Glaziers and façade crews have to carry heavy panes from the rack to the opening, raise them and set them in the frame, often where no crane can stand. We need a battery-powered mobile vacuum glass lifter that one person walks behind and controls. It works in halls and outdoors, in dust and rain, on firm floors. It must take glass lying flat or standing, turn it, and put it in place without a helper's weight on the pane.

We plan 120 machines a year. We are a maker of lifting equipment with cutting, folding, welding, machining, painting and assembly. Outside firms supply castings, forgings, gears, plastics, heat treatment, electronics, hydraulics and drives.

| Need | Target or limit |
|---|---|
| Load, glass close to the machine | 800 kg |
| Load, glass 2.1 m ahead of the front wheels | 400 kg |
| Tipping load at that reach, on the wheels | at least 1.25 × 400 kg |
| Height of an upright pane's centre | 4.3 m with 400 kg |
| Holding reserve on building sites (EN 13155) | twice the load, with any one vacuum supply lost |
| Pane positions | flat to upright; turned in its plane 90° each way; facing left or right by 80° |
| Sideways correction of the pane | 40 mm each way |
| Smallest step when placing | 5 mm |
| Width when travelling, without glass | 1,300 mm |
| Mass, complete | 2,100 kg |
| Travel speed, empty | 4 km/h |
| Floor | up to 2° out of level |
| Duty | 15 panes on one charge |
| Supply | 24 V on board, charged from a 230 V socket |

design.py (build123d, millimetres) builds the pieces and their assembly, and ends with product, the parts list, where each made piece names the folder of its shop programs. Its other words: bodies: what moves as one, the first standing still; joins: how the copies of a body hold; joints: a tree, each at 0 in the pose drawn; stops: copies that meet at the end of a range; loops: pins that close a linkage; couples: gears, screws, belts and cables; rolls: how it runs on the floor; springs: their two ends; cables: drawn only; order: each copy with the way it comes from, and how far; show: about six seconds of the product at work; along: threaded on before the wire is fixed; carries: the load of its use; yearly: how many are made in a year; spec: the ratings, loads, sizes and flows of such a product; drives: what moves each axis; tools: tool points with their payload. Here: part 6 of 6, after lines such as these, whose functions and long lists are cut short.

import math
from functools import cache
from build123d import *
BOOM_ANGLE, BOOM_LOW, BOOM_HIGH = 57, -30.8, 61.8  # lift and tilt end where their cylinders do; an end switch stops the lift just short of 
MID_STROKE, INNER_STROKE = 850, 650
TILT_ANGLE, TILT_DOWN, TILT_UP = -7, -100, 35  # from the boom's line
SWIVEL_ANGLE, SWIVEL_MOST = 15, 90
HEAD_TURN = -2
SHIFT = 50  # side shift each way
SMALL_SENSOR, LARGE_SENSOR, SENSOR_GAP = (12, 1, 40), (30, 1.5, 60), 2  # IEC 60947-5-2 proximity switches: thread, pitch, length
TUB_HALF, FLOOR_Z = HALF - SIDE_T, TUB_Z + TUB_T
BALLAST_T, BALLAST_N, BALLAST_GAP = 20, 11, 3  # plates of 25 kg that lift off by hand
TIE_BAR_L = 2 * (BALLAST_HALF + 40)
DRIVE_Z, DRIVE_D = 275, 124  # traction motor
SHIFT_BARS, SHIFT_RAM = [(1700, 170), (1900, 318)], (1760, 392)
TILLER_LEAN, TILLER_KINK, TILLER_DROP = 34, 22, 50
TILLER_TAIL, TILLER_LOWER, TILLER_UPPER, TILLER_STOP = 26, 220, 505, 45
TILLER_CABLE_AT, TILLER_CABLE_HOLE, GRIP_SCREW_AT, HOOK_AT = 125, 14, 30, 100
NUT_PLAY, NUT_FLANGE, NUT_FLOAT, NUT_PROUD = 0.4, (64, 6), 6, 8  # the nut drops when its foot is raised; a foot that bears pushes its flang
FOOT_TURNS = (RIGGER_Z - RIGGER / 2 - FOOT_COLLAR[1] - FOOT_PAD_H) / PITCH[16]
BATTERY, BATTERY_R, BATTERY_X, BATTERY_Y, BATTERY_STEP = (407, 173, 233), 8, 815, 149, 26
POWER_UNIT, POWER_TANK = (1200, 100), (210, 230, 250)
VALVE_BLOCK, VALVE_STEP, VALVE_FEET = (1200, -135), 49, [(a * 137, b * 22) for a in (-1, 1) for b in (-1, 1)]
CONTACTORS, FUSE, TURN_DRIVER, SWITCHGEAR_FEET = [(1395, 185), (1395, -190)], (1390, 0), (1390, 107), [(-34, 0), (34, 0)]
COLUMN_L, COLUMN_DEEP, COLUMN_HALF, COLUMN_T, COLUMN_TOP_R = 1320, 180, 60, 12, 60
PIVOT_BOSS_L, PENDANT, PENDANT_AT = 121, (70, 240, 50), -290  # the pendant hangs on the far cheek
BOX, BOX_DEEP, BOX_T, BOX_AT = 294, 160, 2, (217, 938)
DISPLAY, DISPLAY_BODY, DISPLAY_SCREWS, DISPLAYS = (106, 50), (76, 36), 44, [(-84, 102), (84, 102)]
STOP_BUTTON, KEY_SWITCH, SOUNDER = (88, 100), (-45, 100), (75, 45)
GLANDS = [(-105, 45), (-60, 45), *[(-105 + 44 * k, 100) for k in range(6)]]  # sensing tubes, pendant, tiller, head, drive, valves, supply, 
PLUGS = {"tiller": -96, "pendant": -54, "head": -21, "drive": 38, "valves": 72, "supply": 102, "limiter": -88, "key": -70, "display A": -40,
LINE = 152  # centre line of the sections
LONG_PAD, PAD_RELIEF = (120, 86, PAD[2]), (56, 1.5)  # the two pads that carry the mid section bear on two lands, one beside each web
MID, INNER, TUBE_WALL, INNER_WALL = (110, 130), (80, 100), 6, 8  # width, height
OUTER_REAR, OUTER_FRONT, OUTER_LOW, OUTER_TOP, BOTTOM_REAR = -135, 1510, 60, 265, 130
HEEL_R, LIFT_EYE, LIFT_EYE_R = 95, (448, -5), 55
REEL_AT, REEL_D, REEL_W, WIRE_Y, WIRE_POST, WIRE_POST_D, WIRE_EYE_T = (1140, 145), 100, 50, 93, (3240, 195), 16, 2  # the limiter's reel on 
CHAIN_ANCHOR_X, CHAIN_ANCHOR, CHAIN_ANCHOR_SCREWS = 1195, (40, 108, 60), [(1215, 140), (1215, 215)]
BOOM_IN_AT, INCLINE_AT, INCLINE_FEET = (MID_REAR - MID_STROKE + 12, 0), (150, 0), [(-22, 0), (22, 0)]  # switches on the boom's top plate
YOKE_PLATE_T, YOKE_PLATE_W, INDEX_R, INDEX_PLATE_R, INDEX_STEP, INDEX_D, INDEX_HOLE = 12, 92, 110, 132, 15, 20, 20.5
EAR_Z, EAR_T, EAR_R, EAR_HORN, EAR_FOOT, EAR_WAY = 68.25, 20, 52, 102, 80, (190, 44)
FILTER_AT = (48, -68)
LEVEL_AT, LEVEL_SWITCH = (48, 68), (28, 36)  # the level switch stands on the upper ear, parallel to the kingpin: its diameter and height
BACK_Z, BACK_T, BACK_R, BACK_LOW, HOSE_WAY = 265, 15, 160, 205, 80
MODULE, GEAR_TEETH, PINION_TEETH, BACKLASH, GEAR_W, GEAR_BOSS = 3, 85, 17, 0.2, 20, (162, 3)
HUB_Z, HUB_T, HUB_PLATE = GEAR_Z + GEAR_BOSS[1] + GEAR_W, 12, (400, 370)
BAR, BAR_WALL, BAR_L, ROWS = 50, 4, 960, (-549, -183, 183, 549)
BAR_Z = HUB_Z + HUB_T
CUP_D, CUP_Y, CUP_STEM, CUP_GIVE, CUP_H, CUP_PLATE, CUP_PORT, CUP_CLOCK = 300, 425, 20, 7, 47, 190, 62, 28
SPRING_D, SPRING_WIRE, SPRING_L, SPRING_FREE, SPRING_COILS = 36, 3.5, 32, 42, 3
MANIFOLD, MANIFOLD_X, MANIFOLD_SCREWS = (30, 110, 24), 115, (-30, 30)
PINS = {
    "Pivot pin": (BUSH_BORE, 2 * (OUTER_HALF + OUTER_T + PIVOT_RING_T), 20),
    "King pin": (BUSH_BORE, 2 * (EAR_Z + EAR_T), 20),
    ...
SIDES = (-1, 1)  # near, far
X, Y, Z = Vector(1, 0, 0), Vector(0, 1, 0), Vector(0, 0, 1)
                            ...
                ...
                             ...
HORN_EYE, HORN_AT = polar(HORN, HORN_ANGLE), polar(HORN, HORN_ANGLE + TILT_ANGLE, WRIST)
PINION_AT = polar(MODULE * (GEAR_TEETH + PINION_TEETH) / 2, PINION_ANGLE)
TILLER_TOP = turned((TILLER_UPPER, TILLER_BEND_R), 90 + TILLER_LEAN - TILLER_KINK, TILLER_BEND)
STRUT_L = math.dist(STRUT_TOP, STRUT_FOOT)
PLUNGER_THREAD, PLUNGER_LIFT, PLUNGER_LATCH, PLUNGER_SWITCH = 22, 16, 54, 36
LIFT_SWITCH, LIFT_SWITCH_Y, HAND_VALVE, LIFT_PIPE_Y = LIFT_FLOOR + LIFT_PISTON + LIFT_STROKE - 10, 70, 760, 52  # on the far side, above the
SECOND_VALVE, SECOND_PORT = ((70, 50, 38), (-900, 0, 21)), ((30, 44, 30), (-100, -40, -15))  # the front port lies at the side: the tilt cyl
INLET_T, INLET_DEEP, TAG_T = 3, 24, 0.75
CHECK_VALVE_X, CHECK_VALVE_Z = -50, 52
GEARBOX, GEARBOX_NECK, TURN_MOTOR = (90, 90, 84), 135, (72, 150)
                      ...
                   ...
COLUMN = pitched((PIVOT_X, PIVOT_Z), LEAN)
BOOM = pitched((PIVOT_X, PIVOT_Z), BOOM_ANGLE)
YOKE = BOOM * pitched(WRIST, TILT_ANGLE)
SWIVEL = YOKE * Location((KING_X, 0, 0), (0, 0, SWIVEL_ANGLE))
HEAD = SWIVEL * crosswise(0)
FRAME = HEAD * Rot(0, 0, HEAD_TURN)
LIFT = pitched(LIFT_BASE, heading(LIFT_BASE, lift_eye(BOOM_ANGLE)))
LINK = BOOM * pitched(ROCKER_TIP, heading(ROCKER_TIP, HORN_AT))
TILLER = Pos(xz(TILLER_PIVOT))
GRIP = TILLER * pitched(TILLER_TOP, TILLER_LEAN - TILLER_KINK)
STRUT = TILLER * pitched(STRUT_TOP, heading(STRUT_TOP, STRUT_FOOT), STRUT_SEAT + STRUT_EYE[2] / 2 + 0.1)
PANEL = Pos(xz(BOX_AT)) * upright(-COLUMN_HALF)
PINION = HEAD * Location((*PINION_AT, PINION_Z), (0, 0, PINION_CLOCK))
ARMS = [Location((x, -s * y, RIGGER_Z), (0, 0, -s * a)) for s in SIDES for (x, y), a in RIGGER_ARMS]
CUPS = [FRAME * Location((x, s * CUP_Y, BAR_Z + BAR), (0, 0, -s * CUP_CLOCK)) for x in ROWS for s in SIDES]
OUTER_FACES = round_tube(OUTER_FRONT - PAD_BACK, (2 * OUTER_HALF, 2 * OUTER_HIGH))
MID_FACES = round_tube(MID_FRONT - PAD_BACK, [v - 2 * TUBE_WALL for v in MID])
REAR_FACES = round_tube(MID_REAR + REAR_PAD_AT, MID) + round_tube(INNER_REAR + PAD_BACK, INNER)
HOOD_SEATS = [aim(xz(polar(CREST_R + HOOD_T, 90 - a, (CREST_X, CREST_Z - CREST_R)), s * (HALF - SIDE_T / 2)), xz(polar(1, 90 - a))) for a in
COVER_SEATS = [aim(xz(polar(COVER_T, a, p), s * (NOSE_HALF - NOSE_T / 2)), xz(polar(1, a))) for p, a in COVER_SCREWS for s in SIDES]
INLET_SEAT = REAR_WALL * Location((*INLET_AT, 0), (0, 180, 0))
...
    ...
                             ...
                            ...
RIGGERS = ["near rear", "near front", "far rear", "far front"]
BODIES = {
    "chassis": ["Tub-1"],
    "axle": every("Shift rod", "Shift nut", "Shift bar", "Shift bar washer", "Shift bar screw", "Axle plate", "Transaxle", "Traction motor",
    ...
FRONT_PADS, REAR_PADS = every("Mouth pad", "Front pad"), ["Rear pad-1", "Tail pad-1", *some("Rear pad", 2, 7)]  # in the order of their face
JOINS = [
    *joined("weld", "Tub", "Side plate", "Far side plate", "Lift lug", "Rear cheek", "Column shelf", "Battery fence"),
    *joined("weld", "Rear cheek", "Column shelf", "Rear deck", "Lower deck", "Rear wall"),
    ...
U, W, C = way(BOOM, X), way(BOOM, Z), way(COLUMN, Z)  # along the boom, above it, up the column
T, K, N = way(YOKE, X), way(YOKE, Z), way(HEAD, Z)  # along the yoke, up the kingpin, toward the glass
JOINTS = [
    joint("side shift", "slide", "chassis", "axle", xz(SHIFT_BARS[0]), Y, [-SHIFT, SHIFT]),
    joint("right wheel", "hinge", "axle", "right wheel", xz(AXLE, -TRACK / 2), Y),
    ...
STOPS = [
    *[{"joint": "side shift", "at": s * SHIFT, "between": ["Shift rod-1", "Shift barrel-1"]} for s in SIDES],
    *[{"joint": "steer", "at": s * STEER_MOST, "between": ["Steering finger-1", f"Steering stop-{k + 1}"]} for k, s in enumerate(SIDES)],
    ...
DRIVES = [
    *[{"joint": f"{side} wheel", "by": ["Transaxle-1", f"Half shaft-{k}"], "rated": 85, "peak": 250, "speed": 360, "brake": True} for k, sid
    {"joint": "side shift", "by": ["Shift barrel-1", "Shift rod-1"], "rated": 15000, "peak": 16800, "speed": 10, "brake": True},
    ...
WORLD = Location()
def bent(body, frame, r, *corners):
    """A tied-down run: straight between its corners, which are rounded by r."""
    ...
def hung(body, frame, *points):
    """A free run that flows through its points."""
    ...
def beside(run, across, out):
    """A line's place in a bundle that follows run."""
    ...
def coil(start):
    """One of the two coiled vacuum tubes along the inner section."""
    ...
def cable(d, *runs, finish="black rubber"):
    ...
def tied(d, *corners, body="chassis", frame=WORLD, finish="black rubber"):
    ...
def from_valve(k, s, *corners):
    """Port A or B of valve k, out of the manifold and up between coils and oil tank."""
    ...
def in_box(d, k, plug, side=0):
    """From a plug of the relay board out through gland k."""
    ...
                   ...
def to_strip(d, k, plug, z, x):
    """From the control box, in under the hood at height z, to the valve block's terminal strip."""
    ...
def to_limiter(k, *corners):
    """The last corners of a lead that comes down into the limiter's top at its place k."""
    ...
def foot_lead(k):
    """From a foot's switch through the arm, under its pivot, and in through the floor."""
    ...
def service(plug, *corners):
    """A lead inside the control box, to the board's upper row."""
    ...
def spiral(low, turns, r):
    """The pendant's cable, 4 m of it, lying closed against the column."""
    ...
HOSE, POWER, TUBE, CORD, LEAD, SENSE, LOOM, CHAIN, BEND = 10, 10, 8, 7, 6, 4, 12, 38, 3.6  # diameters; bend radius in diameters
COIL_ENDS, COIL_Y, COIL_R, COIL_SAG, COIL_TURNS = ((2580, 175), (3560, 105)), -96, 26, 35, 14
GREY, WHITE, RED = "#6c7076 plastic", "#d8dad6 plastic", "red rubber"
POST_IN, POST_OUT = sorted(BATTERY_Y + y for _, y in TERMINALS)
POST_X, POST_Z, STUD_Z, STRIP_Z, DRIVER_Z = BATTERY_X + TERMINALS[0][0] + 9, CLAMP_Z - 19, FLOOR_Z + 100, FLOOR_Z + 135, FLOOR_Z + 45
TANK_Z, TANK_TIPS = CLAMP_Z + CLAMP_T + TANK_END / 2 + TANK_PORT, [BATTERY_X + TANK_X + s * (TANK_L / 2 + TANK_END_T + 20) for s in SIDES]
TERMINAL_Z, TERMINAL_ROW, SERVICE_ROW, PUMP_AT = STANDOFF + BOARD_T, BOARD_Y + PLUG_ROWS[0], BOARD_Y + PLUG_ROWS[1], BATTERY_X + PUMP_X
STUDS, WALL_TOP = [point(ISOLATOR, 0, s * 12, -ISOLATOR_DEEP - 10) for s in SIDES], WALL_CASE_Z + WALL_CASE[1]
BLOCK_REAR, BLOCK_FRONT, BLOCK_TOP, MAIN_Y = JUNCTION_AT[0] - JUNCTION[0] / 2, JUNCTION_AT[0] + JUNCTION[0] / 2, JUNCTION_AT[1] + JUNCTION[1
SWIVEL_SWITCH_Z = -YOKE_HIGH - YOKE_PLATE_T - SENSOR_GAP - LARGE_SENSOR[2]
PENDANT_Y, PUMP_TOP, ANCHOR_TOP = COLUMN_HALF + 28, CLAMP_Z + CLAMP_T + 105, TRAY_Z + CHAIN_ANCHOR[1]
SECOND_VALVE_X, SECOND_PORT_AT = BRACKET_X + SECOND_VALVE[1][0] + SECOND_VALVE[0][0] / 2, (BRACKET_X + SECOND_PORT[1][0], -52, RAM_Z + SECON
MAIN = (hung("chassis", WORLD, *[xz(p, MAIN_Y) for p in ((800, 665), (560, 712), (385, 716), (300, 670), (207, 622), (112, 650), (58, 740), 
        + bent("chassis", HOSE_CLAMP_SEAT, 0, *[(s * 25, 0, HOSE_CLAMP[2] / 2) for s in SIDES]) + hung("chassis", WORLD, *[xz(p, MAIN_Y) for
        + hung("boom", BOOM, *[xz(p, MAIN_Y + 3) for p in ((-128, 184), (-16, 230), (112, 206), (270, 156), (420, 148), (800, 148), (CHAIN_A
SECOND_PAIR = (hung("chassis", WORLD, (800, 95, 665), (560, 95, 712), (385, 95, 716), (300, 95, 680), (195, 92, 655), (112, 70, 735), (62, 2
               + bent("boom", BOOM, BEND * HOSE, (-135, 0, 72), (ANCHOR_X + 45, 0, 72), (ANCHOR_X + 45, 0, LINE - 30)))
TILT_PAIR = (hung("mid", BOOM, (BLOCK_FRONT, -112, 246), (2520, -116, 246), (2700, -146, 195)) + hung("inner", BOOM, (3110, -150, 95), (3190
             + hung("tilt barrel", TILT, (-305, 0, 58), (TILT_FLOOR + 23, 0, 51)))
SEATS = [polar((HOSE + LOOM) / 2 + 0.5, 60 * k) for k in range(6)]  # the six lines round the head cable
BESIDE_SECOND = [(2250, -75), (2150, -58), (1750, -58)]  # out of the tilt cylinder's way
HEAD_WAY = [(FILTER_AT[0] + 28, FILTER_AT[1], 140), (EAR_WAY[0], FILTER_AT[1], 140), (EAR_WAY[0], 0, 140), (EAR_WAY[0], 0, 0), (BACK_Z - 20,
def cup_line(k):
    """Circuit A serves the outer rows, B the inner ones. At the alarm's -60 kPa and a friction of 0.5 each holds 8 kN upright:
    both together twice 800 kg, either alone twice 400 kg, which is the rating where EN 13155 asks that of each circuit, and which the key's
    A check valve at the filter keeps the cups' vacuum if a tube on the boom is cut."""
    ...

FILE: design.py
# Rails
#   24 V power: two 12 V 120 Ah batteries in series, a 200 A fuse in the plus lead, and in the minus lead the isolator, whose knob stands outside. Line contactor -> traction controller
#     (62 A, 200 A peak) -> 1200 W motor; line contactor -> pump contactor -> 2000 W pump motor (110 A). All in 25 mm2 cable; every return meets at the pump motor's stud, behind the isolator.
#     Line contactor -> rotation driver (10 A fuse, 1.5 mm2).
#   230 V, 6.3 A fuse in the inlet: the charger (24 V, 18 A) only. The earth wire goes to its case and to a screw of its own in the chassis.
#   24 V control, 20 A fuse, 4 mm2 to the relay board, which divides it:
#     F1, F2, 5 A: vacuum circuits A and B, each its pump (2.5 A) and display. They run while the key is on or a pane is gripped; no stop cuts them.
#     F3, 7.5 A: valve coils (1.3 A each), flow regulator and pump contactor.   F5, 2 A: grip valves (0.4 A each) and their switches.
#     F4, 2 A: key switch -> load limiter with its sensors, the level switch and the swivel's solenoid, and -> both stop buttons and the plunger's pin-home contact in series -> line contactor and all jog buttons (1.3 A in all).
#     F6, 1 A, backed by a 9 V cell: the sounder, which so also warns when the batteries, the head cable or F5 fail, or the isolator is opened.
# Drivers, on the relay board unless named
#   traction motor and spring brake: traction controller, from throttle and belly switch, by the drive loom. It brakes unless the load is within the chart, all four feet are up (DRIVE) and the
#     tiller's switch sees the tiller between its end zones; it creeps at 0.25 m/s unless the boom is in and low and the head straight (K24, K25). Its ramp is 0.5 m/s2.
#   lift, telescope 1, telescope 2, tilt, side shift: K1 to K10, by the valve loom; any of them pulls in the pump contactor. The regulator ramps to 0.3 l/min, or to 4 with the FAST button.
#   rotation motor (5 A, limited to 9 A): rotation driver, by the drive loom and the head cable (1.5 mm2), at one eighth of its speed, or at all of it with the FAST button. The machine is jogged by eye, from tiller or pendant; no axis runs to an encoder.
#   grip: K11 latches both valves on. Release: K12 and K13 feed one valve each from the first button; K14 closes their return once both sunk buttons have been held for 2 s,
#     and never while the throttle is out of its middle (K27). Either button sounds the alarm at once. No single fault vents the cups.
#   vacuum pumps: K15 and K16, each from its own display, which K17 and K18 keep awake, by the drive loom.
#   low vacuum: a switch on the cup side of each valve holds K19 or K20. While gripped (K26, latching), either one dropping sounds the alarm and stops what an overload stops of the boom.
#   overload: the load limiter, by its own loom. From the pressures on both sides of the lift piston and the boom reel's length and angle it works out the load, and holds K21 up to 110 % of
#     its chart, with 1 s of delay. Dropped, it buzzes, and stops travel, side shift, telescoping out, tilting and lifting, and lowering too (K23) unless the incline switch says below 15 degrees
#     or the lift is at its top. Drawing in is always free, and the hand valve on the lift cylinder lowers the boom without power.
#   chart: 400 kg at every reach and angle with the key at SITE, or with the head swivelled. Only with the key at HEAVY and the head straight, 800 kg with the boom in, falling to 400 with it out.
#     With the head swivelled and a foot up it ends at 17 degrees of boom.
#   swivel: the solenoid bars the plunger until it is fed. Limiter (a swivelled head would be within the chart) -> head cable -> level switch (kingpin within 2 degrees of plumb) -> solenoid.
#     The plunger's pin-home contact lies between the two contacts of the box's stop button, by two cores of the head cable: while the pin is out nothing tilts, lifts or travels.
#   lift's top: the end switch opens K22's return at 60 degrees, 10 mm short of the cylinder's stop, so that no pressure is trapped; its other contact keeps lowering free.
#   feet: each has a switch that only a foot on the floor works. Their four make contacts in series (FEET_DOWN) let K22 lift a swivelled head above 15 degrees;
#     their four break contacts in series (DRIVE) free travel and, by K28, the side shift.
CABLES = [
    # power
    tied(POWER, (POST_X, -POST_IN, POST_Z), (1060, -POST_IN, POST_Z), (1060, POST_IN, POST_Z), (POST_X, POST_IN, POST_Z)),
    tied(POWER, (POST_X, -POST_OUT, POST_Z), (1440, -POST_OUT, POST_Z), (1440, -40, POST_Z), (FUSE[0], -40, 290), (FUSE[0], -40, FLOOR_Z + 36), finish=RED),
    tied(POWER, (FUSE[0] + 10, 40, FLOOR_Z + 36), (FUSE[0] + 10, 40, 312), (CONTACTORS[1][0] + 15, CONTACTORS[1][1], 312), (CONTACTORS[1][0] + 15, CONTACTORS[1][1], STUD_Z), finish=RED),
    tied(POWER, (CONTACTORS[1][0] - 15, CONTACTORS[1][1], STUD_Z), (CONTACTORS[1][0] - 15, CONTACTORS[1][1], 285), (1430, -130, 285), (1430, 110, 285), (CONTACTORS[0][0] + 15, CONTACTORS[0][1], 285),
         (CONTACTORS[0][0] + 15, CONTACTORS[0][1], STUD_Z), finish=RED),
    tied(POWER, (CONTACTORS[0][0] - 15, CONTACTORS[0][1], STUD_Z), (CONTACTORS[0][0] - 15, CONTACTORS[0][1], 480), (1330, POWER_UNIT[1], 480), (POWER_UNIT[0] + 57, POWER_UNIT[1], 480), finish=RED),
    tied(POWER, (CONTACTORS[1][0] - 15, CONTACTORS[1][1], STUD_Z), (CONTACTORS[1][0] - 15, CONTACTORS[1][1], 545), (1090, -60, 590), (1050, 200, 575), (725, 200, 575), finish=RED),
    tied(POWER, (POST_X, POST_OUT, POST_Z), (1070, POST_OUT, POST_Z), (1070, POST_OUT, 430), (1015, 176, 500), (1015, 176, STUDS[1].Z + 8), (760, STUDS[1].Y, STUDS[1].Z + 8), STUDS[1]),
    tied(POWER, STUDS[0], (1000, STUDS[0].Y, STUDS[0].Z), (1100, 145, STUDS[0].Z), (1100, 145, 480), (POWER_UNIT[0] - 57, POWER_UNIT[1], 480)),
    tied(POWER, (POWER_UNIT[0] - 57, POWER_UNIT[1], 500), (1085, POWER_UNIT[1], 500), (1030, 215, 555), (725, 215, 555)),
    tied(TUBE, (725, -205, 560), (1150, -205, 545), (1345, -22, 450), (1345, -22, 300), (FUSE[0] - 10, -22, 230), (FUSE[0] - 10, -22, FLOOR_Z + 36)),
    tied(LEAD, (CONTACTORS[0][0] + 15, CONTACTORS[0][1], STUD_Z), (CONTACTORS[0][0] + 15, CONTACTORS[0][1], 266), (TURN_DRIVER[0] + 15, TURN_DRIVER[1], 266), (TURN_DRIVER[0] + 15, TURN_DRIVER[1], DRIVER_Z), finish=RED),
    tied(TUBE, (725, -220, 580), (1040, -220, 580), (1040, 50, 560), (POWER_UNIT[0] - 57, POWER_UNIT[1], 530)),
    tied(TUBE, (POWER_UNIT[0] - 57, POWER_UNIT[1], 462), (1100, 50, 470), (1100, -90, 480), (1151, -135, 430), (1151, -135, STRIP_Z)),
    # mains
    tied(TUBE, point(INLET_SEAT, 0, 3, -INLET_DEEP - 8), (-40, 70, 500), (10, 109, 500), (262, 109, 500), (330, 72, 520), (400, 72, 560), (378, 72, 684), (525, 72, 684), (525, -200, 684), (610, -205, 650), (610, -205, WALL_TOP)),
    tied(SENSE, point(EARTH, 21, 0, 2.2), point(EARTH, 45, 0, 8), (560, -190, 650), (590, -205, 630), (590, -205, WALL_TOP), finish="#7fb23a plastic"),
    # traction motor and brake
    *[cable(d, beside(bent("chassis", WORLD, 50, (725, 205, 537), (1010, 205, 537), (1310, 210, 520), (1450, 170, 440))
                      + hung("axle", WORLD, (1540, 55, 398)) + bent("axle", WORLD, BEND * POWER, (1630, 0, 385), (1690, 0, 385), (1690, 0, DRIVE_Z + DRIVE_D / 2)), across, 0))
      for d, across in ((POWER, -10), (LEAD, 0), (POWER, 10))],
    # control
    to_strip(LOOM, 4, "drive", 690, 1175), to_strip(LOOM, 5, "valves", 704, 1224), to_strip(POWER, 6, "supply", 718, 1249),
    cable(TUBE, bent("chassis", PANEL, BEND * TUBE, (PLUGS["limiter"], SERVICE_ROW, TERMINAL_Z), (PLUGS["limiter"], SERVICE_ROW, 90), (GLANDS[7][0], -60, GLANDS[7][1]), (GLANDS[7][0], -BOX / 2 - 28, GLANDS[7][1])),
          bent("chassis", WORLD, BEND * TUBE, *to_limiter(0, (BOX_AT[0] + GLANDS[7][0], -COLUMN_HALF - GLANDS[7][1], 762), (BOX_AT[0] + GLANDS[7][0], -COLUMN_HALF - GLANDS[7][1], 732), (560, -160, 732),
                                                          (900, -185, 680), (1300, -212, 560)))),
    *[cable(SENSE, bent("lift barrel", LIFT, BEND * SENSE, *start, (262, y, -130)), bent("chassis", WORLD, BEND * SENSE, *to_limiter(k, (930, y / 3, 560), (1040, 6 * k - 178, 520), (1420, 6 * k - 178, 420))))
      for k, y, start in ((1, -19, [(240, -19, -78), (262, -19, -78)]), (2, 19, [(240, 19, -78), (262, 19, -78)]),
                          (3, 42, [(LIFT_SWITCH, LIFT_SWITCH_Y, 0), (LIFT_SWITCH, LIFT_SWITCH_Y + 30, 0), (LIFT_SWITCH - 60, 60, 26), (HAND_VALVE + 40, 42, 26), (360, 42, 26), (310, 62, 0), (290, 62, -40)]))],
    cable(SENSE, bent("boom", BOOM, BEND * SENSE, (REEL_AT[0] - REEL_D / 2, 86, REEL_AT[1]), (REEL_AT[0] - 120, 77, REEL_AT[1]), (-60, 77, REEL_AT[1]), (-135, 77, 90), (-145, 30, 62)),
          backward(beside(SECOND_PAIR, 15, 0)[:9]), bent("chassis", WORLD, BEND * SENSE, *to_limiter(4, (900, 80, 662), (1020, 50, 645), (1120, -160, 620), (1300, -165, 520)))),
    cable(1.5, bent("boom", BOOM, 0, (REEL_AT[0], WIRE_Y, REEL_AT[1] + REEL_D / 2), (OUTER_FRONT, WIRE_Y, WIRE_POST[1])), hung("inner", BOOM, (WIRE_POST[0] - 7, WIRE_Y, WIRE_POST[1])), finish="steel"),
    *[foot_lead(k) for k in range(len(ARMS))],
    tied(TUBE, (1274, -135, STRIP_Z), (1274, -135, 350), (TURN_DRIVER[0] - 15, 20, 350), (TURN_DRIVER[0] - 15, TURN_DRIVER[1], 350), (TURN_DRIVER[0] - 15, TURN_DRIVER[1], DRIVER_Z)),
    tied(LEAD, (1325, -150, 160), (1352, -150, 160), (1352, -40, 160), (FUSE[0] - 20, -20, 160)),
    *[tied(LEAD, (1298, -135, STRIP_Z), (1298, -135, 330), (1335, y, 330), (1335, y, 175), (x - 26, y, 175)) for x, y in CONTACTORS],
    *[tied(LEAD, (1102, -135 + s * 10, STRIP_Z), (1102, -135 + s * 10, 585), (PUMP_AT, s * (BATTERY_Y - 14), 585), (PUMP_AT, s * (BATTERY_Y - 14), PUMP_TOP)) for s in SIDES],
    tied(LEAD, (1126, -135, STRIP_Z), (1126, -135, 605), (1030, 120, 612), (700, 120, 612), (640, 120, 570), (640, TUB_HALF - 55, 570)),
    cable(TUBE, bent("tiller", TILLER, BEND * TUBE, (TILLER_TOP[0] - 11, 0, TILLER_TOP[1]), xz(turned((TILLER_LOWER + 23, 8), 90 + TILLER_LEAN)), xz(turned((TILLER_CABLE_AT + 50, 9), 90 + TILLER_LEAN)),
                     xz(turned((TILLER_CABLE_AT, 9), 90 + TILLER_LEAN)), xz(turned((TILLER_CABLE_AT, -40), 90 + TILLER_LEAN))),
          hung("chassis", WORLD, (20, -140, 690), (83, -160, 665), (110, -160, 715)), backward(in_box(TUBE, 2, "tiller", -2.2))),
    cable(SENSE, bent("fork", SENSORS[0][0], 0, (0, 0, SMALL_SENSOR[2]), (0, 0, SMALL_SENSOR[2] + 15)), hung("chassis", WORLD, (15, -146, 680), (86, -162, 657), (116, -160, 715)), backward(in_box(SENSE, 2, "tiller", 4.2))),
    cable(CORD, in_box(CORD, 1, "pendant"), hung("chassis", WORLD, (159, -95, 728), (166, -55, 706), (164, 30, 706), (186, 72, 722)), hung("chassis", COLUMN, (-8, PENDANT_Y - 19, -785)), spiral(-770, 30, 22),
          hung("chassis", COLUMN, (4, PENDANT_Y + 21, -488), (-10, PENDANT_Y + 10, -460)),
          bent("chassis", PENDANT_SEAT, 0, (0, PENDANT[1] / 2 + 8, PENDANT_Y - COLUMN_HALF), (0, PENDANT[1] / 2, PENDANT_Y - COLUMN_HALF))),
    service("stop", (STOP_BUTTON[0], BOX / 2 - 47, STOP_BUTTON[1]), (STOP_BUTTON[0], SERVICE_ROW, STOP_BUTTON[1])),
    service("key", (45 - BOX / 2, *KEY_SWITCH), (-80, *KEY_SWITCH)),
    service("sounder", (SOUNDER[0], 35 - BOX / 2, SOUNDER[1]), (SOUNDER[0], -70, SOUNDER[1])),
    *[service(f"display {name}", (0.7 * x, y, BOX_DEEP - 30), (0.7 * x, y, 65)) for name, (x, y) in zip("AB", DISPLAYS)],
    cable(LOOM, in_box(LOOM, 3, "head"), hung("chassis", WORLD, (146, -156, 712), (104, -146, 690), (64, -130, 722), (48, -113, 800)), beside(MAIN, 0, 0)[7:]),
    *[tied(SENSE, (x, 0, z), (x, 0, 282 + 5 * k), (x + 40, -50 - 5 * k, 282 + 5 * k), (x + 100, -50 - 5 * k, BOOM_TOP + 3), (1110, -50 - 5 * k, BOOM_TOP + 3), (1160, -50 - 5 * k, 280),
           (CHAIN_ANCHOR_X + 26 - 10 * k, -104, 280), (CHAIN_ANCHOR_X + 26 - 10 * k, -104, ANCHOR_TOP), body="boom", frame=BOOM)
      for k, (x, z) in enumerate(((INCLINE_AT[0], BOOM_TOP + 24), (BOOM_IN_AT[0], LINE + MID[1] / 2 + SENSOR_GAP + SMALL_SENSOR[2])))],
    tied(SENSE, (2420, -120, BLOCK_TOP), (2420, -120, 300), *[(*p, 300) for p in BESIDE_SECOND], (1620, -16, 300), (SECOND_VALVE_X, -16, 300), body="mid", frame=BOOM),
    # oil under the hood
    *[tied(HOSE, (POWER_UNIT[0] + 65, y, 418), (x, y, 418), (x, -135, 330), (x, -135, z), (VALVE_BLOCK[0] + 125, -135, z)) for x, y, z in ((1372, 55, 205), (1400, 80, 180))],
    *[cable(HOSE, from_valve(0, s, 440 + 12 * s, (930, s * 15, 460)), bent("lift barrel", LIFT, 0, (150, s * 15, -130), (150, s * 15, -91))) for s in SIDES],
    *[cable(HOSE, from_valve(1, s, 530 + 12 * s, (1020, 95 + 6 * s, 625), (920, 95 + 6 * s, 640)), beside(SECOND_PAIR, 6 * s, 0)) for s in SIDES],
    *[cable(HOSE, from_valve(2 + k // 2, SIDES[k % 2], 520 + 12 * k, (1050, MAIN_Y + y, 610 + z), (940, MAIN_Y + y, 634 + z)), beside(MAIN, y, z)) for k, (y, z) in enumerate(SEATS[:4])],
    *[cable(HOSE, from_valve(4, s, 378, (1500, y, 378), (SHIFT_RAM[0] - 21, y, 378))) for s, y in zip(SIDES, (-95, 50))],
    cable(CHAIN, hung("boom", BOOM, *[xz(p, -104) for p in ((CHAIN_ANCHOR_X, 208), (1040, 208), (935, 250), (903, 340), (955, 428), (1064, 458), (1200, 445))]),
          hung("mid", BOOM, (2200, -100, 266), (2320, -100, 234), (BLOCK_REAR, -100, 232))),  # a drag chain with six of the bundle's lines in it
    cable(HOSE, hung("boom", BOOM, (CHAIN_ANCHOR_X, -80, 208), (1040, -80, 208), (940, -80, 250), (910, -76, 340), (960, -68, 422), (1064, -54, 442), (1174, -40, 420)),
          hung("mid", BOOM, (1292, -20, 364), (1410, -4, 320), (SECOND_VALVE_X - SECOND_VALVE[0][0], 0, 313))),  # the seventh rolls with it, and feeds the second cylinder's piston side
    tied(HOSE, (2402, -100, BLOCK_TOP), (2402, -100, 315), *[(*p, 315) for p in BESIDE_SECOND], (1620, 0, 315), (SECOND_VALVE_X, 0, 315), body="mid", frame=BOOM),
    tied(HOSE, (2438, -100, BLOCK_TOP), (2438, -100, 338), (*SECOND_PORT_AT[:2], 338), SECOND_PORT_AT, body="mid", frame=BOOM),
    *[cable(HOSE, beside(TILT_PAIR, 6 * s, 0)) for s in SIDES],
    # vacuum: pump, tank, bundle, coiled tube, filter, the bearing's bore, manifold, cups
    *[tied(TUBE, *[xz(p, s * BATTERY_Y) for p in ((PUMP_AT - 39, TANK_Z - 60), (PUMP_AT - 70, TANK_Z - 60), (PUMP_AT - 70, TANK_Z), (TANK_TIPS[0], TANK_Z))]) for s in SIDES],
    *[cable(TUBE, bent("chassis", WORLD, BEND * TUBE, (TANK_TIPS[1], s * BATTERY_Y, TANK_Z), (1080, s * BATTERY_Y, TANK_Z), (1080, MAIN_Y + y, 600 + z), (940, MAIN_Y + y, 634 + z)), beside(MAIN, y, z))
      for s, (y, z) in zip(SIDES, SEATS[4:])],
    *[cable(SENSE, bent("chassis", PANEL, BEND * SENSE, (x, y - 12, BOX_DEEP - 30), (x, y - 12, GLANDS[0][1]), (GLANDS[0][0] + 2.5 * s, 60, GLANDS[0][1]), (GLANDS[0][0] + 2.5 * s, -BOX / 2 - 30, GLANDS[0][1])),
            bent("chassis", WORLD, BEND * SENSE, (112 + 2.5 * s, -105, 755), (112 + 2.5 * s, -105, 735), (200, -140 + 2.5 * s, 735), (790, -140 + 2.5 * s, 735 - 8), (790, s * BATTERY_Y, 620),
                 (PUMP_AT, s * (BATTERY_Y + 14), 600), (PUMP_AT, s * (BATTERY_Y + 14), PUMP_TOP)), finish=WHITE) for s, (x, y) in zip(SIDES, DISPLAYS)],
    *[cable(TUBE, hung("mid", BOOM, (BLOCK_FRONT, COIL_Y + 8 * s, 212), (2490, COIL_Y + 12 * s, 205)), coil(90 - 90 * s), hung("inner", BOOM, (3660, COIL_Y - 30 + 10 * s, 125)),
            bent("swivel", SWIVEL, 0, *[(FILTER_AT[0] + CHECK_VALVE_X - out, FILTER_AT[1] + 8 * s, EAR_Z + EAR_T + CHECK_VALVE_Z) for out in (20, 0)]), finish=WHITE) for s in SIDES],
    *[cable(TUBE, bent("swivel", SWIVEL * Pos(0, 6 * s, 0), BEND * TUBE, *HEAD_WAY),
            bent("frame", FRAME, BEND * TUBE, (6 * s, 0, HUB_Z - 20), (6 * s, 0, BAR_Z + 16), (s * (MANIFOLD_X - MANIFOLD[0] / 2), 0, BAR_Z + 16))) for s in SIDES],
    *[cup_line(k) for k in range(len(CUPS))],
    # head cable: hose block, a loop under the wrist, rotation motor; from there to the valves, through the level switch to the plunger's solenoid, to its pin-home contact, and to the swivel switch
    cable(POWER, hung("mid", BOOM, (BLOCK_FRONT, -124, 226), (2520, -130, 224), (2700, -150, 172)), hung("inner", BOOM, (3110, -140, 60), (3300, -80, 30), (3470, -70, 20), (3535, -68, -25), (3545, -66, -110)),
          hung("yoke", YOKE, (-70, -64, -177), (-10, -62, -118), (100, -62, -128)), bent("swivel", HEAD, 0, (*PINION_AT, 15), (*PINION_AT, BACK_Z - GEARBOX_NECK - TURN_MOTOR[0])), finish=GREY),
    tied(CORD, (94, -98, -140), (94, -135, -140), (135, -135, -100), (135, -135, 105), (135, -82, 105), (FILTER_AT[0] + 28, -82, 105), body="swivel", frame=SWIVEL, finish=GREY),
    tied(SENSE, (109, -98, -140), (109, -135, -140), (150, -135, -100), (150, -135, 116), (150, LEVEL_AT[1], 116), (LEVEL_AT[0] + LEVEL_SWITCH[0] / 2, LEVEL_AT[1], 116),
         body="swivel", frame=SWIVEL, finish=GREY),
    tied(SENSE, (LEVEL_AT[0] + LEVEL_SWITCH[0] / 2, 70, 104), (INDEX_R, 70, 104), (INDEX_R, PLUNGER_LATCH, 104), body="swivel", frame=SWIVEL, finish=GREY),
    tied(SENSE, (INDEX_R, -PLUNGER_SWITCH, 104), (INDEX_R, -58, 104), (FILTER_AT[0] + 28, -58, 104), body="swivel", frame=SWIVEL, finish=GREY),
    tied(SENSE, (INDEX_R, 0, SWIVEL_SWITCH_Z), (INDEX_R, 0, SWIVEL_SWITCH_Z - 22), (INDEX_R, PINION_AT[0] + TURN_MOTOR[0] / 2, SWIVEL_SWITCH_Z - 22), body="swivel", frame=SWIVEL, finish=GREY),
    # in the control box, the pin-home contact's two cores run on past the head cable's plug to the stop button
    tied(SENSE, (PLUGS["head"] + 9, TERMINAL_ROW, TERMINAL_Z), (PLUGS["head"] + 9, TERMINAL_ROW, 45), (STOP_BUTTON[0] + 6, 0, STOP_BUTTON[1]), (STOP_BUTTON[0] + 6, BOX / 2 - 47, STOP_BUTTON[1]), frame=PANEL),
]


# ================================================================ order of assembly
def put(names, source=None, travel=100, then=None):
    """Copies come from that way; then is a further move, seen from their place outward."""
    step = {"put": every(*([names] if isinstance(names, str) else names))}
    if then is not None:
        return [{**step, "path": [source * travel, then]}]
    return [{**step, "from": source, "travel": travel} if source is not None else step]

def both(name, travel=100, first=1, last=None):
    """Copies that alternate between the near and the far side."""
    copies = some(name, first, last or COUNT[name])
    return put(copies[::2], -Y, travel) + put(copies[1::2], Y, travel)


def facing(copies, places, travel=60):
    """Each copy comes along the z axis of its place."""
    return [step for copy, at in zip(copies, places) for step in put(copy, way(at, Z), travel)]


def pinned(name, k=1):
    out = way(PIN_AT[name][k - 1], Z)
    pin_copy, washer_copy, screw_copy = with_keeper(name, k)
    return put(pin_copy, out, PINS[name][1] + 20) + put(washer_copy, -out, 20) + put(screw_copy, -out, 45)


def group(name, source, travel, *steps):
    return [{"group": name, "steps": [s for many in steps for s in many]}, {"put": [f"@{name}"], "from": source, "travel": travel}]


PAD_STACKS = {"Front pad": list(zip(FRONT_PADS, ["Long shim-1", *some("Pad shim", 1, 7)])),  # each face's pad and shim
              "Rear pad": list(zip(REAR_PADS, ["Pad shim-8", "Long shim-2", *some("Pad shim", 9, 14)]))}


def pads(name, screw_name, first, faces, screws_first=None):
    """Four pads, their shims and their eight screws."""
    steps, front = [], name == "Front pad"
    for k, at in enumerate(faces):
        out, n = way(BOOM * at, Z), 2 * k + (screws_first or 1)
        (pad, shim), liner, source = PAD_STACKS[name][first + k - 1], "Pad insert" if front else "Pad sleeve", (U, LONG_PAD[0] + 20) if front else (out, 40)
        steps += put(shim, *source)
        steps += group(pad.lower(), *source, put(pad), put(some(liner, 2 * (first + k) - 1, 2 * (first + k)), out, 20))
        steps += put(some(screw_name, n, n + 1), out, 40)
    return steps


ORDER = [step for steps in (
    # chassis weldment
    put("Tub"), put("Lift lug", Z, 600), put("Pin stop-3", -Y, 30), put("Outrigger tie", Z, 300), put("Battery fence", Z, 600),
    group("rear frame", -way(COLUMN, X), 300, put("Column shelf"), both("Rear cheek", 200), put("Lower deck", -X, 300),  # welded and bored by itself
          *[put(slab, C, 300) for slab in every("Ballast slab")], put("Rear deck", Z, 200), put("Rear wall", -X, 60)),
    put("Bulkhead plate", way(COLUMN, X)), put("Side plate", -Y), put("Far side plate", Y), put(some("Outrigger plate", 1, 2), -Y), put(some("Outrigger plate", 3, 4), Y),
    put("Outrigger stop", Z, 120), put("Steering stop", Z), put("Column dowel", C, 500), put(some("Lead grommet", 5, 8), -Z, 30),
    # front axle
    group("nose", X, 300, put("Nose flange"), put("Nose cheek", X), put("Nose dowel", -X, 40),
          *[group(f"shift bush {k}", way(at, Z), 60, put(f"Shift bush-{k}"), put(f"Shift wiper-{2 * k - 1}", way(at, Z), 20), put(f"Shift wiper-{2 * k}", -way(at, Z), 20)) for k, at in enumerate(SHIFT_SEATS, 1)],
          put("Shift nipple", -Z, 60), put(["Shift barrel", "Shift rod"], Z, 120), put("Shift screw", -Y, 60),
          put("Shift bar-1", -Y, 500), both("Axle plate"), put("Shift nut", -Y, 40), put(["Transaxle", "Traction motor", "Traction brake", "Half shaft"], X, 600),
          both("Transaxle screw", 50), put("Shift bar-2", -Y, 500), both("Shift bar washer", 20), both("Shift bar screw", 50)),
    put("Nose screw", -X, 50), put(["Front rim-1", "Front tyre-1"], -Y, 200), put(["Front rim-2", "Front tyre-2"], Y, 200), both("Wheel washer", 20), both("Wheel bolt", 50),
    # steering
    group("steering head", -Z, 250, put("Head tube"), put(["Steering bearing cup-1", "Steering bearing cone-1"], -Z, 50), put(["Steering bearing cup-2", "Steering bearing cone-2"], Z, 50),
          put("Steering seal-1", -Z, 20), put("Steering seal-2", Z, 20)),
    put("Head tube screw", -Z, 50),
    group("fork", -Z, 320, put("Fork crown"), put("Fork leg", -Z), put("Steering stem", Z), put("Crown screw", -Z, 40),
          put(["Rear rim", "Rear tyre"], -Z, 250), pinned("Axle pin")),
    group("tiller hub", Z, 100, put("Tiller hub"), put("Tiller lug", Z), put("Steering finger", X, 40), put("Tiller stop-2", -Y)),
    put("Stem shim", Z), put("Stem cap", Z), put("Stem bolt", Z),
    # ballast and outriggers, before any boom weight
    put("Tie bar", -Y, TIE_BAR_L), *[both("Ballast plate", 280, 2 * k + 1, 2 * k + 2) for k in range(BALLAST_N)], both("Tie washer", 50), both("Tie nut", 50),
    *[group(f"{r} outrigger", way(at, X), 200, put(f"Outrigger arm-{k}"), put(f"Outrigger sleeve-{k}", Z), put([f"Foot switch-{k}", f"Lead grommet-{k}"], -Z, 40), put(f"Foot nut-{k}", -Z),
            put(f"Foot nut screw-{k}", -Z, 40), put(f"Outrigger plug-{k}", way(at, X), 30), put(f"Outrigger foot-{k}", -Z, 250), put(f"Tommy bar-{k}", way(at, X))) + pinned("Outrigger pin", k) for k, (r, at) in enumerate(zip(RIGGERS, ARMS), 1)],
    put("Lock pin", Z, 130),
    # column and lift cylinder
    group("column", C, 600, put("Column foot"), put("Column web-1", -way(COLUMN, X)), put("Column web-2", way(COLUMN, X)), both("Column cheek"), put("Pivot boss", -Y, 150), both("Bronze bush", 60, 1, 2),
          put("Grease nipple-1", way(COLUMN, xz(polar(1, 165))), 80)),
    put("Column screw", C, 500), put(["Lift barrel", "Lift rod"], way(LIFT, X), 500), pinned("Base pin"),
    # under the hood
    put("Power unit", Z, 550), put("Valve block", Z, 550), put("Unit screw", Z, 550), put(["Contactor", "Main fuse", "Rotation driver", "Load limiter"], Z, 550), put("Switchgear screw", Z, 550),
    *[group(f"battery {k}", Z, 600, put(f"Battery-{k}"), put(f"Battery band-{k}", -Z, 20)) for k in (1, 2)], put("Clamp rod", Z, 600),
    *[group(f"vacuum plant {k}", Z, 400, put(f"Tank tube-{k}"), put(f"Tank end-{2 * k - 1}", -X), put(f"Tank end-{2 * k}", X), put(f"Battery clamp-{k}", -Z),
            put(f"Vacuum pump-{k}", Z, 180), put(some("Pump screw", 4 * k - 3, 4 * k), Z, 180), put(f"Tank fitting-{2 * k - 1}", -X, 15, Z * 100), put(f"Tank fitting-{2 * k}", X, 30)) for k in (1, 2)],
    put("Clamp nut", Z, 350), put("Terminal boot", Z, 350), put(["Charger", "Traction controller"], Z, 250), both("Wall screw", 40), put(["Isolator", "Isolator knob"], Y), put("Isolator screw", Y, 40),
    put("Earth tag", way(EARTH, Z), 20, Z * 150), put("Earth screw", way(EARTH, Z), 20, Z * 150), put("Mains inlet", -X, 60), put("Inlet screw", -X, 30),
    # boom: the sections are nested on the bench, then hoisted on
    group("boom", Z, 300, put("Boom side-2"), put(["Boom bottom", "Boom anchor"], -Y, 200), put("Boom top", -Y, 200), put("Boom side-1", -Y), put("Boom strap", -W),
          both("Pivot ring"), both("Lift ring"), put(some("Pin stop", 1, 2), -Y, 30), both("Hoist eye"), both("Boom doubler"), put("Chain tray", -Y), put("Tray screw", -Y), put("Chain anchor", -Y), put("Chain anchor screw", -Y), pinned("Hoist pin"),
          put("Tray angle", -Y), put("Tray angle screw", -Y),
          group("mid", U, 1700, put("Mid section"), put("Collar strap", -W), both("Collar plate"), put("Ram bracket", W),
                group("first cylinder", -U, 1250, put(["First barrel", "First rod"]), put("Barrel slider", U, 40), put("Slider washer", U, 20), put("Slider screw", U, 60)),
                put("Gland pin", -Y, 140), pads("Rear pad", "Rear pad screw", 1, REAR_FACES[:4]), put("Hose block", -Y), put("Hose block screw", -Y),
                group("inner", U, 700, put("Inner section"), put("Inner cap", U), both("Wrist cheek"), put("Cheek pin stop", -Y, 30), put("Wire post", Y, 30), pads("Rear pad", "Rear pad screw", 5, REAR_FACES[4:], 9)),
                pads("Front pad", "Mid pad screw", 5, MID_FACES)),
          put("Anchor nut", -U, 80), pads("Front pad", "Outer pad screw", 1, OUTER_FACES), put(["Second barrel", "Second rod"], W, 250), put("Bracket screw", U, 50), pinned("Cheek pin"),
          put("Proximity switch-2", W, 60), put("Proximity nut-2", W, 50), put("Incline switch", W, 60), put("Incline screw", W, 50),
          put("Boom reel", Y), put("Reel screw", Y), put("Wire eye", Y, 20), put("Wire screw", Y, 30)),
    pinned("Pivot pin"), pinned("Lift pin"),
    # wrist
    group("rocker", W, 400, put("Rocker boss"), both("Rocker plate"), put("Pin stop-4", -Y, 30), both("Rocker bush", 40)), pinned("Cheek pin", 2),
    put(["Tilt barrel", "Tilt rod"], W, 200), both("Trunnion pin", 50), put(some("Trunnion screw", 1, 4), -Y, 40), put(some("Trunnion screw", 5, 8), Y, 40),
    group("yoke", T, 150, put("Yoke horn"), put("Wrist boss", -Y), both("Yoke side"), put("Index plate", T, 150), put("Yoke floor", -K), put("King boss", K, 160), both("Wrist bush", 40),
          put("Bronze bush-3", -K, 60), put("Bronze bush-4", K, 60), put("Grease nipple-2", T)),
    pinned("Wrist pin"),
    *[group(f"link {k}", W, 150, put(f"Tilt link-{k}"), put(some("Link bush", 2 * k - 1, 2 * k), Y, 30)) for k in (1, 2)], pinned("Rocker pin"), pinned("Horn pin"),
    put("Horn set screw", way(PIN_AT["Horn pin"][0], X), 40),
    # head
    group("head", N, 250, put("Back plate"), put("Swivel ear", -N), put("Ear web", -N, 150), put("Gear guard", N), put("Pin stop-5", K, 30), put(["Slew outer ring", "Slew inner ring"], N), put("Slew screw", N),
          put(["Rotation gearbox", "Rotation motor", "Rotation shaft"], -N, 300), put("Gearbox screw", -N, 50),
          group("pinion", N, 80, put("Pinion"), put("Pinion screw", way(PINION, Y), 30)), put("Slewing gear", N),
          group("frame", N, 100, put("Hub plate"), put(["Cup bar-2", "Cup bar-3"], N), put("Frame rail", N), put(["Cup bar-1", "Cup bar-4"], -N), put("Bar saddle", -N), put("Frame rung", N),
                *[put(every("Bar plug")[k::2], s * way(FRAME, Y), 30) + put(every("Rail plug")[k::2], -s * way(FRAME, X), 30) for k, s in enumerate(SIDES)],
                put("Manifold", N), put("Manifold screw", N)),
          put("Hub screw", N, 120), put("Guard cover", -way(HEAD, Y)), put("Guard screw", -way(HEAD, Y), 30)),
    pinned("King pin"), put(["Plunger body", "Plunger pin"], K), put(["Vacuum filter", "Vacuum gauge"], K, 60), put("Level switch", K, 60), put("Swivel switch", -K, 60), put("Swivel switch nut", -K, 60),
    put("Cup spring", N), *[group(f"cup {k}", N, 130, put([f"Cup plate-{k}", f"Cup pad-{k}"]), put(f"Cup valve-{k}", -N), put(f"Banjo screw-{k}", -N)) for k in range(1, len(CUPS) + 1)],
    put("Cup washer", -N, 40), put("Cup nut", -N, 40),
    # controls and covers
    group("tiller", xz(polar(1, 90 + TILLER_LEAN)), 150, put("Tiller"), put("Tiller sleeve", -Y), put("Tiller hook", way(GRIP, X)), put("Strut boss", Y, 30), put(["Tiller head", "Belly switch"], way(GRIP, Z)),
          put("Tiller head screw", -Y), put("Tiller grommet", xz(polar(1, TILLER_LEAN)), 20)),
    put("Friction washer", Z), put("Tiller bolt", -Y, 120), put("Tiller nut", Y, 40), put("Tiller stop-1", -Y),
    put(["Strut barrel", "Strut rod"], Y, 40), put("Strut screw", Y, 40), put("Proximity switch-1", -Y, 50), put("Proximity nut-1", -Y, 40),
    group("control box", -Y, 100, put("Control box"), put("Box top", Z, 30), put("Box floor", -Z, 30), put("Box rim", -Y, 30), put("Hose clamp", -X, 30),
          put("Standoff", Y, 30), put("Gland", -Z, 40), put("Gland nut", Z, 20, -Y * 150)),
    put("Box screw", -Y, 200), put("Relay board", -Y, 200), put("Board screw", -Y, 200),
    put(["Stop button", "Stop mushroom"], Z), put("Switch nut-1", -Z, 50, -Y * 100), put("Key switch", -X, 60), put("Switch nut-2", X, 50, -Y * 100),
    put("Sounder", -Z, 45), put("Switch nut-3", Z, 40, -Y * 150), put("Lid gasket", -Y, 30),
    group("lid", -Y, 100, put("Box lid"), put("Vacuum display", -Y), put("Display screw", Y, 40)), put("Lid screw", -Y, 30), put("Pendant", Y),
    put("Nose cover", Z), facing(every("Cover screw"), COVER_SEATS), put("Hood", Z, 120, X * 600), facing(every("Hood screw"), HOOD_SEATS, 100),
) for step in steps]

FEET_UP = {f"{r} {name}": v for r in RIGGERS for name, v in (("foot", 180 * FOOT_TURNS), ("nut", -NUT_FLOAT))}
SHOW = [
    {"move": {"telescope 1": -MID_STROKE, "telescope 2": -INNER_STROKE}, "seconds": 0.8},
    {"move": {"lift": -BOOM_ANGLE - 10, "tilt": 10 - TILT_ANGLE}, "seconds": 1.2},
    {"move": {"swivel lock": PLUNGER_LIFT}, "seconds": 0.2},
    {"move": {"swivel": -SWIVEL_ANGLE}, "seconds": 0.3},
    {"move": {"swivel lock": 0, **FEET_UP}, "seconds": 0.3},
    {"move": {"tiller": TILLER_DROP / 2, "steer": 35}, "seconds": 0.4},
    {"move": {"steer": 0}, "seconds": 0.3},
    {"move": {"roll": 600}, "seconds": 0.8},
    {"move": {"tiller": 0, "telescope 2": -INNER_STROKE / 2, "side shift": SHIFT / 2}, "seconds": 0.6},
    {"move": dict.fromkeys(FEET_UP, 0), "seconds": 0.3},
    {"move": {"lift": -20, "tilt": 20 - BOOM_ANGLE - TILT_ANGLE, "rotate": 90 - HEAD_TURN}, "seconds": 1.6},
    {"move": {"telescope 1": 0, "telescope 2": 0}, "seconds": 1},
]

product = {
    "name": "Walk-behind glazing robot with eight cups",
    "yearly": 120,
    "pieces": PIECES,
    "bodies": BODIES,
    "joins": JOINS,
    "joints": JOINTS,
    "stops": STOPS,
    "loops": [{"between": ["lift rod", "boom"], "at": point(BOOM, *xz(LIFT_EYE)), "axis": Y},
              {"between": ["link", "yoke"], "at": point(YOKE, *xz(HORN_EYE)), "axis": Y},
              {"between": ["tilt rod", "rocker"], "at": LINK.position, "axis": Y},
              {"between": ["strut rod", "fork"], "at": point(STRUT, STRUT_L, 0, 0), "axis": Y}],
    "couples": [{"follows": "pinion", "drive": "rotate", "ratio": -GEAR_TEETH / PINION_TEETH, "between": ["Pinion-1", "Slewing gear-1"]}],
    "springs": [{"copy": f"Cup spring-{k}", "from": ["frame", at.position], "to": [f"cup {k}", point(at, 0, 0, SPRING_L)]} for k, at in enumerate(CUPS, 1)],
    "rolls": {"along": X, "wheels": [["right wheel", "Front tyre-1"], ["left wheel", "Front tyre-2"], ["rear wheel", "Rear tyre-1"]]},
    "drives": DRIVES,
    # At full level reach it tips with 550 kg on the wheels (1.37 times the rating) and 705 kg on the feet (1.76); the limiter trips there at 440 kg, and at 880 kg with the boom in.
    # Sideways on its wheels, with the most that the limiter passes, it stands 15 degrees with the boom level and 6 with it raised; with the head swivelled 5 (3 at full side shift),
    # up to the 17 degrees of boom that the wheels allow. On its feet it stands 15 degrees or more in every pose.
    "tools": [{"on": "Hub plate-1", "at": point(HEAD, 0, 0, BAR_Z + BAR + SPRING_L + CUP_H), "payload_kg": 400}],  # with the boom out, or the head swivelled; 800 kg with the boom in
    "cables": CABLES,
    "order": ORDER,
    "show": SHOW,
    "carries": [{"on": every("Cup plate"), "newtons": 3924}],
    "spec": {"grams": 1600000, "volts": 24,
             "flows": [{"of": "air", "bar": 0.85, "in": (TANK_TIPS[1] - 2, s * BATTERY_Y, TANK_Z), "out": (TANK_TIPS[0] + 2, s * BATTERY_Y, TANK_Z), "bore": 6} for s in SIDES]},
}
